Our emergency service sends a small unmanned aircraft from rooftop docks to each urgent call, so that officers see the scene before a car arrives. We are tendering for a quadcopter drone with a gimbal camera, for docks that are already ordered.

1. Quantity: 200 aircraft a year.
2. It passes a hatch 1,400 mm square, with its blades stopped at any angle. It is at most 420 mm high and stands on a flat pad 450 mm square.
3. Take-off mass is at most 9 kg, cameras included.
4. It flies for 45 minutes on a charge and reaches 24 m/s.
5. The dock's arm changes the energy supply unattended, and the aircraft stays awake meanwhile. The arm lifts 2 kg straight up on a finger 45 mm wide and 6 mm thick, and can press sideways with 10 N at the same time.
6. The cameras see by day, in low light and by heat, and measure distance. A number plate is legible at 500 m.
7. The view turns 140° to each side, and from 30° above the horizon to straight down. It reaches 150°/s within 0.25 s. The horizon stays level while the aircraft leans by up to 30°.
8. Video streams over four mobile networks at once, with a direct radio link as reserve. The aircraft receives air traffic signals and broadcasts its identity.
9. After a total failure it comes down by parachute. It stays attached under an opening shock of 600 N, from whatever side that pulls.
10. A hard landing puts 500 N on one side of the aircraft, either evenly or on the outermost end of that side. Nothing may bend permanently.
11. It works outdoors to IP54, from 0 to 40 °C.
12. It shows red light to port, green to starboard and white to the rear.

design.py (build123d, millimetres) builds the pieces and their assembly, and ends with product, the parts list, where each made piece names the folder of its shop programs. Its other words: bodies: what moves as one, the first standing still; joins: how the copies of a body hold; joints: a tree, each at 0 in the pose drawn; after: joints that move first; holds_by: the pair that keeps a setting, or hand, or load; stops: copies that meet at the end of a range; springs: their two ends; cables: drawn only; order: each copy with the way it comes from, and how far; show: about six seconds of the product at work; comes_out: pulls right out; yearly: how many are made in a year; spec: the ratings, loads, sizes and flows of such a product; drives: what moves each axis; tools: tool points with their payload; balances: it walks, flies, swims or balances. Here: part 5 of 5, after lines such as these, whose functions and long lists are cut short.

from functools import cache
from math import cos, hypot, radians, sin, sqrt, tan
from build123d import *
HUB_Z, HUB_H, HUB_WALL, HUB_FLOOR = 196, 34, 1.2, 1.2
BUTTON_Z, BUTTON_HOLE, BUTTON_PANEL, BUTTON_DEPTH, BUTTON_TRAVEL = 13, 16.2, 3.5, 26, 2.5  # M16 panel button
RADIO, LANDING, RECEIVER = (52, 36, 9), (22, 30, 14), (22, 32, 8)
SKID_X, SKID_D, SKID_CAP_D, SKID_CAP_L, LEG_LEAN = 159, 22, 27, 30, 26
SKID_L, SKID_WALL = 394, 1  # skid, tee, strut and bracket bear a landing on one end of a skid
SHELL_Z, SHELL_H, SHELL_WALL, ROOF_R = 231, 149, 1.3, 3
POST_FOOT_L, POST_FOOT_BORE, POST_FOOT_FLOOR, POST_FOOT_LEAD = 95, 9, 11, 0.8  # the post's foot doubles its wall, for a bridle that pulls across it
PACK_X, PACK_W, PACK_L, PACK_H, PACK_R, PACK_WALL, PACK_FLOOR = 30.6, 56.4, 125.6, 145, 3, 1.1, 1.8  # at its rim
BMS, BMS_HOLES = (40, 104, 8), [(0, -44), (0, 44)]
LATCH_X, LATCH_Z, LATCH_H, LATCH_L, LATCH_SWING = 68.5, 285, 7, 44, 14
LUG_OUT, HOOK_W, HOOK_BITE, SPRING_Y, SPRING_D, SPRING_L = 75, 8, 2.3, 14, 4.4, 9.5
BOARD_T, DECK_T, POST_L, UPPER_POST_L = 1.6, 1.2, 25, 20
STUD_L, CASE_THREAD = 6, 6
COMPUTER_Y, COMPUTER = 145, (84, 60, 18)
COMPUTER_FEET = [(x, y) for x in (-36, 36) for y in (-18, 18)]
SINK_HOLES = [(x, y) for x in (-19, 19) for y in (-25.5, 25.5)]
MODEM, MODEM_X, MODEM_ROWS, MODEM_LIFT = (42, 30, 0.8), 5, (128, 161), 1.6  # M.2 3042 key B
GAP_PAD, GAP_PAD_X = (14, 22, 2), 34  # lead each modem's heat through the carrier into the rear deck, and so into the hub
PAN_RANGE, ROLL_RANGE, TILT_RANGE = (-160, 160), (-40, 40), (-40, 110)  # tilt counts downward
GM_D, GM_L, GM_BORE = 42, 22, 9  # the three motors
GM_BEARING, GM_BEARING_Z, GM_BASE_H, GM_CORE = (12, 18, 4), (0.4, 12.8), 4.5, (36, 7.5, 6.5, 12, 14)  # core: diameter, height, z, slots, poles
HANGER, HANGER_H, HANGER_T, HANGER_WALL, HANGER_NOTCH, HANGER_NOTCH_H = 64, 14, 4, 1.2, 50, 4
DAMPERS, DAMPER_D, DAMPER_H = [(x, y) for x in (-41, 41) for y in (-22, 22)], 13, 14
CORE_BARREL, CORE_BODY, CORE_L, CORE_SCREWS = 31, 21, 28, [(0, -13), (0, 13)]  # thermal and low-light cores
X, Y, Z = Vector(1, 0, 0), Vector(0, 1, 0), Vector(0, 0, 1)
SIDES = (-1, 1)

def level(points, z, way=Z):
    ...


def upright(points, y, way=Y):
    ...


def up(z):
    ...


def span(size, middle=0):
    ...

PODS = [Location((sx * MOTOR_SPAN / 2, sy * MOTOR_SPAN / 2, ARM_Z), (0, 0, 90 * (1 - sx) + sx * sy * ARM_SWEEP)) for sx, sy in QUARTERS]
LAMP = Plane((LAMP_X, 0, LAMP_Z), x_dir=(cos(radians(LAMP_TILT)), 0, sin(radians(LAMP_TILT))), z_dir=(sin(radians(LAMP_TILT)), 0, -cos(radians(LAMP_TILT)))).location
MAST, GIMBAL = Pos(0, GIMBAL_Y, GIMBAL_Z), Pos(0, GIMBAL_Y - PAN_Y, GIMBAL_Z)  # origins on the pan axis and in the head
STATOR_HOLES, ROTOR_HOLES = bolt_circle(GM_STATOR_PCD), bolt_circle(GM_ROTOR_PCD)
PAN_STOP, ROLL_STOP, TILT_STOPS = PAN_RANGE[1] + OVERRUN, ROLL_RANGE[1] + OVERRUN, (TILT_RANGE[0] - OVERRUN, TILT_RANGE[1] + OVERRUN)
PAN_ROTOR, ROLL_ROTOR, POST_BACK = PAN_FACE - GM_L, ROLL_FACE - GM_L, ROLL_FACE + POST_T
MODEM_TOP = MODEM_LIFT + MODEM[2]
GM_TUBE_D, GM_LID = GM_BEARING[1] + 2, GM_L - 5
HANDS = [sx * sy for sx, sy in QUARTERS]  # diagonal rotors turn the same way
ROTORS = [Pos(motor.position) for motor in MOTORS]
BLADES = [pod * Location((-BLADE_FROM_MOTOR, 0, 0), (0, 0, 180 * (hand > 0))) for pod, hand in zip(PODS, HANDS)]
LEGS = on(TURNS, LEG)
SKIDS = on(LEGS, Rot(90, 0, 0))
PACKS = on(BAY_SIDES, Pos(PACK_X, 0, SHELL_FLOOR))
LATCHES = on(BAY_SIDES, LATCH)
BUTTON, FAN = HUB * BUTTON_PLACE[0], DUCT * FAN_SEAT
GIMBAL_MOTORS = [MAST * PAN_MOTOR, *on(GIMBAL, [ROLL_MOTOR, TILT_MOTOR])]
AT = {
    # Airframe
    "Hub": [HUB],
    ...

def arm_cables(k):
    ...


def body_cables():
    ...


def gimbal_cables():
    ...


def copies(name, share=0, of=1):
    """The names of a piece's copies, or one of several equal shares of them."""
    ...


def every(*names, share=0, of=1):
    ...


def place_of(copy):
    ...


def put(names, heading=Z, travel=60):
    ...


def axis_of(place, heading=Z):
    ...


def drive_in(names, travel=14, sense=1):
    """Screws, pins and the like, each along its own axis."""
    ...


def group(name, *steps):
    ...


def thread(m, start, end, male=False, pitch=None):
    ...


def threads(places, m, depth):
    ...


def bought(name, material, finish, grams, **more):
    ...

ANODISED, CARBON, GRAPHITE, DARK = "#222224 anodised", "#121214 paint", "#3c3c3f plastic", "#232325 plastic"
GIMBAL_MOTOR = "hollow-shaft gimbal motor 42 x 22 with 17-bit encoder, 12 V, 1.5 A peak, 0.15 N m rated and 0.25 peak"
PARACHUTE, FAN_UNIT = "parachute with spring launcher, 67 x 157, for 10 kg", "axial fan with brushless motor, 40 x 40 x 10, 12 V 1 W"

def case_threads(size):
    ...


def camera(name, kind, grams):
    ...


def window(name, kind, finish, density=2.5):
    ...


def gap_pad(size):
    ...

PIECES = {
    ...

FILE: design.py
    "Battery manager": bought("battery protection and management unit, 12S, two-way switch for 60 A that can let current out only, precharge, CAN and wake input, with seven-blade receptacle", "PBT", "black plastic", 42, threads=threads(level(BMS_HOLES, PACK_FLOOR, -Z), 2.5, CASE_THREAD)),
    "Battery socket": bought("seven-blade battery connector, 5 mm pitch, 30 A a blade", "PA6 and copper", "black plastic", 10),
    "Link radio": bought("link radio, 2.4 and 5.8 GHz, three ports, 5 V 3 W", "aluminium", "aluminium", 26, threads=case_threads(RADIO)),
    "Landing sensor": bought("landing camera with rangefinder, 5 V 0.8 W", "ABS", "black plastic", 11, threads=case_threads(LANDING)),
    "Traffic receiver": bought("traffic receiver and remote identification beacon, 5 V 0.6 W", "aluminium", "aluminium", 9, threads=case_threads(RECEIVER)),
    "Flight controller": bought("flight controller with three inertial units and barometer, 5 V 2.5 W", "aluminium", "orange plastic", 62),
    "Modem": bought("cellular modem M.2 3042 key B, 3.3 V 2 W, 2.5 A peak", "FR4 and nickel silver", "nickel", 6),
    "Modem socket": bought("M.2 socket key B, 3.4 high", "LCP", "black plastic", 0.7),
    "Modem nut": bought("solder nut M2 for M.2", "tinned brass", "nickel", 0.4, threads=[thread(2, (0, 0, MODEM_TOP - 0.2), (0, 0, -BOARD_T))]),
    "Modem screw": bought("wafer-head screw M2 x 3 for M.2", "steel", "blackened steel", 0.2, threads=[thread(2, (0, 0, 0), (0, 0, -3), True)]),
    "Gap pad": gap_pad(GAP_PAD),
    "Video computer": bought("video computer module with heat spreader, 12 V 15 W", "aluminium", "aluminium", 88,
                             threads=threads(level(COMPUTER_FEET, 0, -Z) + level(SINK_HOLES, COMPUTER[2]), 3, CASE_THREAD)),
    "Fan frame": bought(FAN_UNIT, "pbt, glass-filled", "black plastic", 9.9),
    "Fan rotor": bought(FAN_UNIT, "pbt, glass-filled, on a steel ring magnet", "dark grey plastic", 6.8),
    "Damper": bought("fail-safe silicone vibration mount 13 x 14, M3 stud and tapped hole", "silicone", "black rubber", 2.5,
                     threads=[thread(3, (0, 0, 0), (0, 0, HANGER_T - 0.5), True), thread(3, (0, 0, -DAMPER_H), (0, 0, CASE_THREAD - DAMPER_H))]),
    "Gimbal motor base": bought(GIMBAL_MOTOR, "aluminium", ANODISED, 14, threads=threads(level(STATOR_HOLES, 0, -Z), 2.5, GM_BASE_H)),
    "Gimbal motor stator": bought(GIMBAL_MOTOR, "copper and electrical steel", "copper", 32),
    "Gimbal motor bearing": bought(GIMBAL_MOTOR, "bearing steel", "steel", 3),
    "Encoder reader": bought(GIMBAL_MOTOR, "FR4", "green plastic", 0.6),
    "Encoder ring": bought(GIMBAL_MOTOR, "ferrite", "black plastic", 0.6),
    "Gimbal motor bell": bought(GIMBAL_MOTOR, "aluminium, steel and magnets", ANODISED, 30, threads=threads(level(ROTOR_HOLES, GM_L), 2.5, GM_L - GM_LID)),
    "Zoom camera": camera("zoom camera block, 4K, H.265 on USB, 12 V 3 W", "zoom", 105),
    "Mid-range camera": camera("mid-range camera module, H.265 on USB, 5 V 0.6 W", "medium", 9),
    "Wide camera": camera("wide-angle camera module, H.265 on USB, 5 V 0.6 W", "wide", 6),
    "Rangefinder": camera("laser rangefinder module, 1200 m, 5 V 1 W", "range", 18),
    "Low-light camera": bought("low-light camera core, H.265 on USB, 5 V 1 W", "aluminium", "black plastic", 30, threads=threads(upright(CORE_SCREWS, 0), 2, 4)),
    "Thermal camera": bought("thermal camera core 640 x 512, 5 V 1.2 W", "aluminium", "black plastic", 34, threads=threads(upright(CORE_SCREWS, 0), 2, 4)),
    "Infrared lamp": bought("infrared LED lamp module 850 nm, 5 V 0.5 W", "aluminium", "aluminium", 1),
    "Zoom window": window("coated glass window", "zoom", "clear"),
    "Low-light window": window("coated glass window", "large", "clear"),
    "Thermal window": window("germanium window", "large", "#4f5f48 paint", 5.3),
    "Mid-range window": window("coated glass window", "medium", "clear"),
    "Wide window": window("coated glass window", "wide", "clear"),
    "Small filter window": window("infrared filter glass", "range", "#1c1416 paint"),
    "Large filter window": window("infrared filter glass", "lower lamp", "#1c1416 paint"),
}

LENSES = every("Red lens", "Green lens", "Clear lens")
PROPELLERS = ["Propeller CW-1", "Propeller CCW-1", "Propeller CW-2", "Propeller CCW-2"]
WINDOW_COPIES = every("Zoom window", "Low-light window", "Thermal window", "Mid-range window", "Wide window", "Small filter window", "Large filter window")
REAR_CAMERAS, CORES = every("Zoom camera", "Mid-range camera", "Wide camera", "Rangefinder"), every("Low-light camera", "Thermal camera")
PORT_AND_STARBOARD = ("port", "starboard")


def stator_side(k):
    return every("Gimbal motor base", "Gimbal motor stator", "Gimbal motor bearing", "Encoder reader", share=k, of=3)


def rotor_side(k):
    return every("Gimbal motor bell", "Encoder ring", share=k, of=3)


def joined(how, names, others):
    """Each of names to its own of others, which may take several in turn."""
    return [[name, others[k * len(others) // len(names)], how] for k, name in enumerate(names)]


def arm_steps(k):
    def own(*names):
        return every(*names, share=k, of=4)

    out, across, lamp = axis_of(PODS[k], X), axis_of(BLADES[k], Y), axis_of(PODS[k] * LAMP)
    root, tip = own("Arm insert")
    return (group(f"drive {k + 1}", put(own("Motor mount")), put(own("Phase bush")), put(own("Motor base", "Motor stator", "Motor bearing", "Motor bell")), drive_in(own("Motor screw")),
                  put(own("Speed controller"), -Z), drive_in(own("Controller screw"), 25))
            + group(f"pod {k + 1}", put(own("Pod shell")), put(own("Cone antenna"), Z, 110), put(own("Light board"), lamp, 20), put(LENSES[k], lamp, 20))
            + group(f"blade {k + 1}", put(own("Blade front")), put(own("Blade antenna"), across, 30))
            + group(f"arm {k + 1}", put(own("Arm tube")), put(f"Coax bush-{k + 1}", -Z), put(root, -out), put(tip, out), drive_in(own("Arm screw")), put(f"@drive {k + 1}"), drive_in(own("Mount screw"), 30),
                    put(f"@pod {k + 1}", -Z), drive_in(own("Pod screw"), 40), put(f"@blade {k + 1}", -across), put(own("Blade back"), across),
                    drive_in(own("Blade screw", "Blade tip screw"), 22))
            + put(f"@arm {k + 1}") + drive_in(own("Root screw"), 35))


def leg_steps(k):
    def own(*names):
        return every(*names, share=k, of=2)

    down, along = -axis_of(LEGS[k]), axis_of(SKIDS[k])
    return (group(f"leg {k + 1}", put(own("Leg bracket")), put(own("Strut"), down), put(own("Skid tee"), down), drive_in(own("Leg pin"), 30), put(own("Skid"), along, SKID_L),
                  drive_in(own("Tee screw")), drive_in(own("Skid cap"), 40))
            + put(f"@leg {k + 1}", -Z, 30) + drive_in(own("Leg screw"), 18))


def pack_steps(k):
    def own(*names):
        return every(*names, share=k, of=2)

    return (group(f"lid {k + 1}", put(own("Pack lid")), put(own("Lid seal"), -Z), put(own("Cell pad"), -Z))
            + group(f"cells {k + 1}", put(own("Cell tray")), put(own("Cell stack")), *[put(pad, axis_of(PACKS[k], X) * s, 20) for pad, s in zip(own("Swell pad"), SIDES)])
            + group(f"pack {k + 1}", put(own("Pack case")), put(own("Battery manager"), Z, 160), drive_in(own("Manager screw")), put(f"@cells {k + 1}", Z, 160), put(f"@lid {k + 1}"),
                    drive_in(own("Pack lid screw")))
            + put(f"@pack {k + 1}", Z, 160))


def sideways(name, travel=40):
    return [step for copy, side in zip(copies(name), (X, -X)) for step in put(copy, side, travel)]


def modem_step(copy):
    """The card goes into its socket at a slant, and is then laid on its nut."""
    seat = place_of(copy)
    return {**put(copy, axis_of(seat, X), 12)[0], "turn": {"at": list((seat * Pos(MODEM_X, 0, MODEM_LIFT)).position), "axis": list(axis_of(seat, -Y)), "angle": 2}}


def gimbal_motor_steps(k):
    return put(stator_side(k) + rotor_side(k), axis_of(GIMBAL_MOTORS[k]), 30) + drive_in(copies("Stator screw", k, 3))


# The gimbal is built and tried by itself. Each lead is laid as its link goes on, and the covers come last.
GIMBAL_STEPS = (
    group("pin", put("Idler pin-1"), put(["Idler outer ring-1", "Idler inner ring-1"], X), drive_in(copies("Idler liner")))
    + group("optics", put("Optical frame-1"), drive_in(["Lead bush-1"]), gimbal_motor_steps(2), put("Idler housing-1", -X), drive_in(copies("Idler screw"), 25),
            put("@pin", -X), put(REAR_CAMERAS, Y, 90), put(CORES, -Y), drive_in(copies("Camera screw")))
    + group("sink", put("Head sink-1"), put(["Gimbal drive board-3", "Gap pad-9"], -Y), drive_in(copies("Tilt drive screw"), 30), put("Sink gasket-1", Y))
    + [step for k in range(2) for step in group(f"yoke {k + 1}", put(f"Yoke arm-{k + 1}"), drive_in([f"Shaft liner-{k + 2}"]))]
    + group("head", put("Head bezel-1"), drive_in(copies("Bezel insert")), put(WINDOW_COPIES, -Y, 20), put(copies("Infrared lamp"), Y, 20), put("@optics", Y), drive_in(copies("Frame screw"), 70),
            put("Camera board-1", Y), drive_in(copies("Camera board screw")), put("@sink", Y), drive_in(copies("Sink screw"), 40), put("Head gasket-1", Y, 90), put("Head tub-1", Y, 90),
            drive_in(copies("Tub screw"), 80), put("@yoke 1", X), drive_in(copies("Tilt rotor screw", 0, 2)))
    + group("bridge", put("Yoke bridge-1"), put("Shaft liner-1", Y), drive_in(copies("Bridge liner"), 25), drive_in(copies("Yoke dowel")))
    + group("pan arm", put("Pan arm-1"), put("Video coupler-2"), gimbal_motor_steps(1), put("Gimbal drive board-2", Y), put("@bridge", -Y, 30), drive_in(copies("Roll rotor screw"), 20))
    + group("pan drive", put("Gimbal base-1"), gimbal_motor_steps(0), put("Gimbal drive board-1"), drive_in(copies("Drive screw")), put("Gimbal seal-1"))
    + group("gimbal", put("Gimbal hanger-1"), drive_in(copies("Damper"), 20, -1), put("@pan drive", -Z), drive_in(copies("Damper screw"), 20),
            put("@pan arm", -Z, 20), drive_in(copies("Pan rotor screw")), [{"put": ["@head"], "path": [[6, 0, 0], [0, -120, 0]]}],
            put("@yoke 2", -X), drive_in(copies("Tilt rotor screw", 1, 2)), sideways("Yoke cover"), drive_in(every("Yoke screw", "Yoke cover screw")),
            [{"put": ["Bridge cover-1"], "path": [[0, 0, 3], [180, 0, 0]]}], drive_in(copies("Bridge cover screw")), put("Pan cover-1", Y, 120), drive_in(every("Cup screw", "Pan cover screw"), 20))
)
DECK_SCREWS = copies("Deck screw")

ORDER = (
    put("Hub-1") + drive_in(copies("Coax bush", 1, 2)) + put(["Button body-1", "Button-1"], -Y) + [{"put": ["Button nut-1"], "path": [[0, BUTTON_DEPTH + 4, 0], [0, 0, HUB_H]]}]
    + put(every("Link radio", "Landing sensor", "Traffic receiver")) + drive_in(copies("Unit screw")) + put("Video coupler-1")
    + [step for k, side in enumerate((X, -X)) for step in
       group(f"side pod {k + 1}", put(f"Side pod-{k + 1}"), put(f"Link antenna-{k + 1}", -side, 30)) + put(f"@side pod {k + 1}", side)]
    + drive_in(copies("Side pod screw")) + put(copies("Whip mount"), -Z) + drive_in(copies("Whip mount screw"), 40) + drive_in(copies("Whip antenna"), 8)
    + [step for k in range(4) for step in arm_steps(k)] + [step for k in range(2) for step in leg_steps(k)]
    + drive_in(every("Front standoff", "Standoff"), 35) + put("Body gasket-1")
    + group("power", put("Power board-1"), put(copies("Battery socket")))
    + group("bay", put("Body frame-1"), drive_in(copies("Shell insert")), put(copies("Socket seal")), put("Battery bay-1"), put(copies("Lap seal"), Z, 160),
            put("@power", -Z), drive_in(copies("Power board screw")))
    # The leads are plugged into the power board before the bay is lowered; they lie slack in the hub
    + put("@bay") + drive_in(copies("Foot screw"))
    + GIMBAL_STEPS + put("@gimbal", -Z, 30) + drive_in(copies("Hanger screw"), 40)
    + group("front deck", put("Front deck-1"), put("Parachute trigger-1"), drive_in(copies("Trigger screw")), put("Controller pad-1"), put("Flight controller-1"))
    + group("post", put("Bridle post-1"), drive_in(copies("Post foot"), POST_FOOT_L + 5, -1), drive_in(copies("Post plug"), 20, -1))
    + put("@front deck") + put("@post") + drive_in(copies("Post screw"), 20) + drive_in(copies("Front deck screw")) + put(["Parachute launcher-1", "Canopy-1"]) + drive_in(copies("Launcher screw"))
    + [{"put": ["Rear deck-1"], "path": [[0, 0, 60]]}] + drive_in(DECK_SCREWS[:4]) + put(copies("Gap pad")[4:8])
    + group("modems", put("Modem carrier-1"), put(every("Modem socket", "Modem nut") + copies("Gap pad")[:4]),
            [modem_step(copy) for copy in copies("Modem")], drive_in(copies("Modem screw")))
    + put("@modems") + drive_in(copies("Upper standoff"))
    + group("duct", put("Air duct-1"), put(["Fan frame-1", "Fan rotor-1"], -X), drive_in(copies("Fan screw"), 30), sideways("Duct seal"))
    + group("computer", put("Computer deck-1"), put("Video computer-1"), drive_in(copies("Computer screw")), put("Heat sink-1"), put("@duct"), drive_in(copies("Duct screw")))
    + put("@computer") + drive_in(DECK_SCREWS[4:])
    + group("nose", put("Nose shell-1"), put("Satellite receiver-1", -Z, 200), put("Dock antenna-1", Y), put("Post grommet-1"))
    + group("tail", put("Tail shell-1"), put("Satellite receiver-2", -Z, 200))
    + put("@nose", Z, 220) + put("@tail", Z, 220) + drive_in(every("Shell screw", "Bridle eye")) + put("Parachute cap-1")
    + put(PROPELLERS) + drive_in(copies("Propeller screw"))
    + [step for k in range(2) for step in pack_steps(k)] + sideways("Latch spring", 15) + sideways("Battery latch", 25) + drive_in(copies("Latch pin"), 30, -1)
)

HEAD_CENTRE = list(GIMBAL.position)
FULL_THRUST, OPENING_SHOCK, TOUCHDOWN, HANG = 50, 600, 500, 16
ROTOR_SPIN = 2880


def flying(seconds, step, **gimbal):
    return {"move": {**{f"rotor {k + 1}": hand * step * ROTOR_SPIN for k, hand in enumerate(HANDS)}, **gimbal}, "seconds": seconds, "steady": True}


product = {
    "name": "Docked first-responder quadcopter with camera gimbal",
    "yearly": 200,
    "balances": True,
    "pieces": PIECES,
    "bodies": {
        "frame": ["Hub-1"],
        **{f"rotor {k + 1}": [PROPELLERS[k], *every("Motor bell", "Propeller screw", share=k, of=4)] for k in range(4)},
        "pan": rotor_side(0) + stator_side(1) + every("Pan arm", "Pan rotor screw", "Pan cover", "Pan cover screw", "Cup screw") + every("Stator screw", "Gimbal drive board", share=1, of=3)
        + ["Video coupler-2"],
        "roll": rotor_side(1) + rotor_side(2) + every("Yoke bridge", "Roll rotor screw", "Bridge cover", "Yoke arm", "Tilt rotor screw", "Yoke cover", "Yoke screw", "Yoke cover screw",
                                                      "Bridge cover screw", "Shaft liner", "Bridge liner", "Yoke dowel", "Idler liner", "Idler pin", "Idler inner ring"),
        "head": stator_side(2) + every("Stator screw", "Gimbal drive board", share=2, of=3) + WINDOW_COPIES + REAR_CAMERAS + CORES
        + every("Optical frame", "Lead bush", "Idler housing", "Idler screw", "Idler outer ring", "Camera screw", "Camera board", "Camera board screw", "Head bezel", "Infrared lamp", "Bezel insert",
                "Frame screw", "Head gasket", "Head tub", "Tub screw", "Tilt drive screw", "Head sink", "Sink screw", "Sink gasket") + ["Gap pad-9"],
        **{f"{side} pack": every("Pack case", "Battery manager", "Manager screw", "Cell tray", "Cell stack", "Swell pad", "Cell pad", "Pack lid", "Lid seal", "Pack lid screw", share=k, of=2)
           for k, side in enumerate(PORT_AND_STARBOARD)},
        **{f"{side} latch": [f"Battery latch-{k + 1}"] for k, side in enumerate(PORT_AND_STARBOARD)},
        "fan": ["Fan rotor-1"],
        "button": ["Button-1"],
    },
    "joins": (
        joined("glue", copies("Arm insert"), copies("Arm tube")) + joined("glue", LENSES, copies("Pod shell")) + joined("glue", copies("Light board"), copies("Pod shell"))
        + joined("glue", copies("Cone antenna"), copies("Pod shell")) + joined("glue", copies("Blade antenna"), copies("Blade front"))
        + joined("clamp", copies("Blade front"), copies("Arm tube")) + joined("clamp", copies("Blade back"), copies("Arm tube"))
        + joined("glue", copies("Strut"), copies("Leg bracket")) + joined("glue", copies("Strut"), copies("Skid tee")) + joined("clamp", copies("Skid tee"), copies("Skid"))
        + joined("press", copies("Leg pin"), ["Skid tee-1", "Leg bracket-1", "Skid tee-2", "Leg bracket-2"]) + joined("press", copies("Skid cap"), copies("Skid"))
        + joined("press", copies("Latch pin"), ["Battery bay-1"]) + joined("glue", every("Post plug", "Post foot"), copies("Bridle post"))
        + joined("press", copies("Yoke dowel"), ["Yoke bridge-1"])
        + joined("press", copies("Shell insert"), ["Body frame-1"]) + joined("press", copies("Bezel insert"), ["Head bezel-1"])
        + joined("press", copies("Coax bush"), copies("Arm tube") + ["Hub-1"] * 4) + joined("press", copies("Phase bush"), copies("Motor mount"))
        + joined("press", copies("Lead bush"), copies("Optical frame"))
        + joined("press", every("Shaft liner", "Idler liner"), every("Yoke bridge", "Yoke arm", "Idler pin")) + joined("press", copies("Bridge liner"), ["Yoke bridge-1"])
        + joined("glue", copies("Link antenna"), copies("Side pod")) + joined("glue", copies("Whip antenna"), copies("Whip mount"))
        + joined("glue", copies("Satellite receiver"), ["Nose shell-1", "Tail shell-1"]) + joined("glue", WINDOW_COPIES + copies("Infrared lamp"), ["Head bezel-1"])
        + joined("solder", copies("Battery socket"), ["Power board-1"]) + joined("solder", every("Modem socket", "Modem nut"), ["Modem carrier-1"])
        + joined("glue", copies("Cell pad"), copies("Pack lid")) + joined("glue", copies("Lid seal"), copies("Pack lid")) + joined("glue", copies("Lap seal"), ["Battery bay-1"])
        + joined("glue", copies("Socket seal"), ["Body frame-1"]) + joined("glue", copies("Duct seal"), ["Air duct-1"])
        + joined("glue", copies("Gap pad"), every("Modem carrier") * 4 + every("Rear deck") * 4 + every("Head sink")) + joined("glue", copies("Swell pad"), copies("Cell stack"))
        + joined("glue", every("Gimbal seal", "Sink gasket", "Video coupler"), every("Gimbal base", "Head sink", "Link radio", "Pan arm"))
        + joined("glue", copies("Cell tray"), copies("Cell stack"))

        + [["Dock antenna-1", "Nose shell-1", "glue"], ["Air duct-1", "Heat sink-1", "glue"], ["Body gasket-1", "Hub-1", "glue"], ["Battery bay-1", "Body frame-1", "glue"],
           ["Parachute cap-1", "Nose shell-1", "snap"], ["Controller pad-1", "Front deck-1", "glue"],
           ["Flight controller-1", "Controller pad-1", "glue"], ["Idler outer ring-1", "Idler housing-1", "glue"],
           ["Idler inner ring-1", "Idler pin-1", "press"]]
    ),
    "joints": [
        *[{"name": f"rotor {k + 1}", "type": "hinge", "on": "frame", "moves": f"rotor {k + 1}", "at": list(at.position), "axis": [0, 0, 1]} for k, at in enumerate(ROTORS)],
        {"name": "pan", "type": "hinge", "on": "frame", "moves": "pan", "at": list((MAST * up(PAN_ROTOR)).position), "axis": [0, 0, 1], "range": list(PAN_RANGE)},
        {"name": "roll", "type": "hinge", "on": "pan", "moves": "roll", "at": list((GIMBAL * Pos(0, ROLL_ROTOR)).position), "axis": [0, 1, 0], "range": list(ROLL_RANGE)},
        {"name": "tilt", "type": "hinge", "on": "roll", "moves": "head", "at": HEAD_CENTRE, "axis": [1, 0, 0], "range": list(TILT_RANGE)},
        *[{"name": f"{side} latch", "type": "hinge", "on": "frame", "moves": f"{side} latch", "at": list(at.position), "axis": [0, 0, 1], "range": [0, LATCH_SWING]}
          for side, at in zip(PORT_AND_STARBOARD, LATCHES)],
        *[{"name": f"{side} pack", "type": "slide", "on": "frame", "moves": f"{side} pack", "at": list(at.position), "axis": [0, 0, 1], "range": [0, SHELL_H + 10], "comes_out": True,
           "holds_by": "hand", "after": {f"{side} latch": LATCH_SWING}} for side, at in zip(PORT_AND_STARBOARD, PACKS)],
        {"name": "fan", "type": "hinge", "on": "frame", "moves": "fan", "at": list(FAN.position), "axis": [1, 0, 0]},
        {"name": "button", "type": "slide", "on": "frame", "moves": "button", "at": list(BUTTON.position), "axis": [0, 1, 0], "range": [0, BUTTON_TRAVEL]},
    ],
    "stops": [stop for k, side in enumerate(PORT_AND_STARBOARD) for stop in (
        *[{"joint": f"{side} latch", "at": at, "between": [f"Battery latch-{k + 1}", "Battery bay-1"]} for at in (0, LATCH_SWING)],
        {"joint": f"{side} pack", "at": 0, "between": [f"Pack case-{k + 1}", "Body frame-1"]})]
    + [{"joint": joint, "at": at, "between": pair} for joint, ends, pair in (
        ("pan", span(2 * PAN_STOP), every("Pan cover", "Gimbal base")), ("roll", span(2 * ROLL_STOP), every("Bridge cover", "Pan arm")),
        ("tilt", TILT_STOPS, ["Head tub-1", "Yoke arm-1"])) for at in ends],
    "springs": [{"copy": f"Latch spring-{k + 1}", "from": ["frame", list(at.position)], "to": [f"{side} latch", list((at * up(SPRING_L)).position)]}
                for k, (side, at) in enumerate(zip(PORT_AND_STARBOARD, AT["Latch spring"]))],
    "drives": [
        *[{"joint": f"rotor {k + 1}", "by": [f"Motor base-{k + 1}", f"Motor bell-{k + 1}"], "rated": 0.8, "peak": 1.3, "speed": 30000} for k in range(4)],
        *[{"joint": joint, "by": [f"Gimbal motor base-{k + 1}", f"Gimbal motor bell-{k + 1}"], "rated": 0.15, "peak": 0.25, "speed": speed}
          for k, (joint, speed) in enumerate((("pan", 180), ("roll", 90), ("tilt", 180)))],
        {"joint": "fan", "by": ["Fan frame-1", "Fan rotor-1"], "rated": 0.0005, "peak": 0.001, "speed": 36000},
    ],
    "tools": [{"on": "Zoom window-1", "at": list(AT["Zoom window"][0].position), "payload_kg": 0}],  # the head is the only payload
    # Supply rails
    #   45.6 V (52.2 V full), 18 A in a hover and 67 A peak: both packs, each through its manager's two-way switch, its blades and a 60 A fuse on the power board.
    #     The managers close only on packs within 0.5 V of each other; what the rotors brake goes back into the packs.
    #     In the dock they let current out only, as a diode does, so that a full pack takes over from an empty one.
    #   Motor rail, 4 x 16 A peak: that rail through a 25 A fuse for each arm, XT30 outlets and 16 AWG pairs, and back through the cut-off transistors.
    #     Their gates hang on the main rail itself; only the parachute trigger opens them, by its own sensor or on the flight controller's command.
    #   12 V, 5 A: step-down converter on the power board, for the computer with its fan and for the modem carrier, each behind a 3 A fuse.
    #   12 V, 3.5 A: the gimbal's own converter and 3 A fuse. The gimbal draws 2.7 A with one axis at its peak, and the drives let only one go there at a time.
    #   5 V, 3.5 A: third converter, for the flight controller with link radio and front satellite receiver, and the parachute trigger.
    #   3.3 V, 2 x 5 A (two modems on each, 2.5 A peak a modem) and 5 V, 3 A: converters on the modem carrier. 5 V, 3 A: converter on the camera board, for cameras and lamps.
    # Drives and sensors
    #   Each rotor motor: its speed controller in the pod, by three phase leads; commands by the arm's lead of the flight CAN bus. It also feeds the pod's light board.
    #   Pan, roll and tilt motors with their encoders: a drive board each, chained by the 12 V and payload CAN lead through the hollow shafts.
    #   Cameras, rangefinder, lamps and gyro: the camera board, with one shielded USB lead to the computer for their encoded streams.
    #   Landing sensor and traffic receiver: through the modem carrier to the computer, as does the rear satellite receiver directly.
    #   Power button: wakes the packs' managers by their wake blade. Parachute launcher: the trigger, after it has cut the motors.
    "cables": [c for k in range(4) for c in arm_cables(k)] + body_cables() + gimbal_cables(),
    "order": ORDER,
    "show": [
        {"light": True, "seconds": 0.3},
        flying(1.2, 1, tilt=-30),
        flying(1.4, 2, pan=80, tilt=35, roll=6),
        flying(1.6, 3, pan=-85, tilt=90, roll=-6),
        flying(1.5, 4, pan=0, tilt=0, roll=0),
    ],
    "spec": {
        "grams": 7000,
        "volts": 45.6, "watts": 810, "run_hours": 0.75, "ip": 54,
        # A rotor's full thrust, the shock of the opening parachute along the line from the centre of mass, and a firm landing on one leg, flat and on its skid's end
        "loads": [{"on": "Motor mount-1", "newtons": FULL_THRUST, "way": [0, 0, 1]}, {"on": "Bridle eye-1", "newtons": OPENING_SHOCK, "way": [0, -sin(radians(HANG)), cos(radians(HANG))]},
                  {"on": "Skid-1", "newtons": TOUCHDOWN, "way": [0, 0, 1]}, {"on": "Skid-1", "newtons": TOUCHDOWN, "way": [0, 0, 1], "at": [SKID_X, -SKID_L / 2, SKID_CAP_D / 2]}],
    },
}
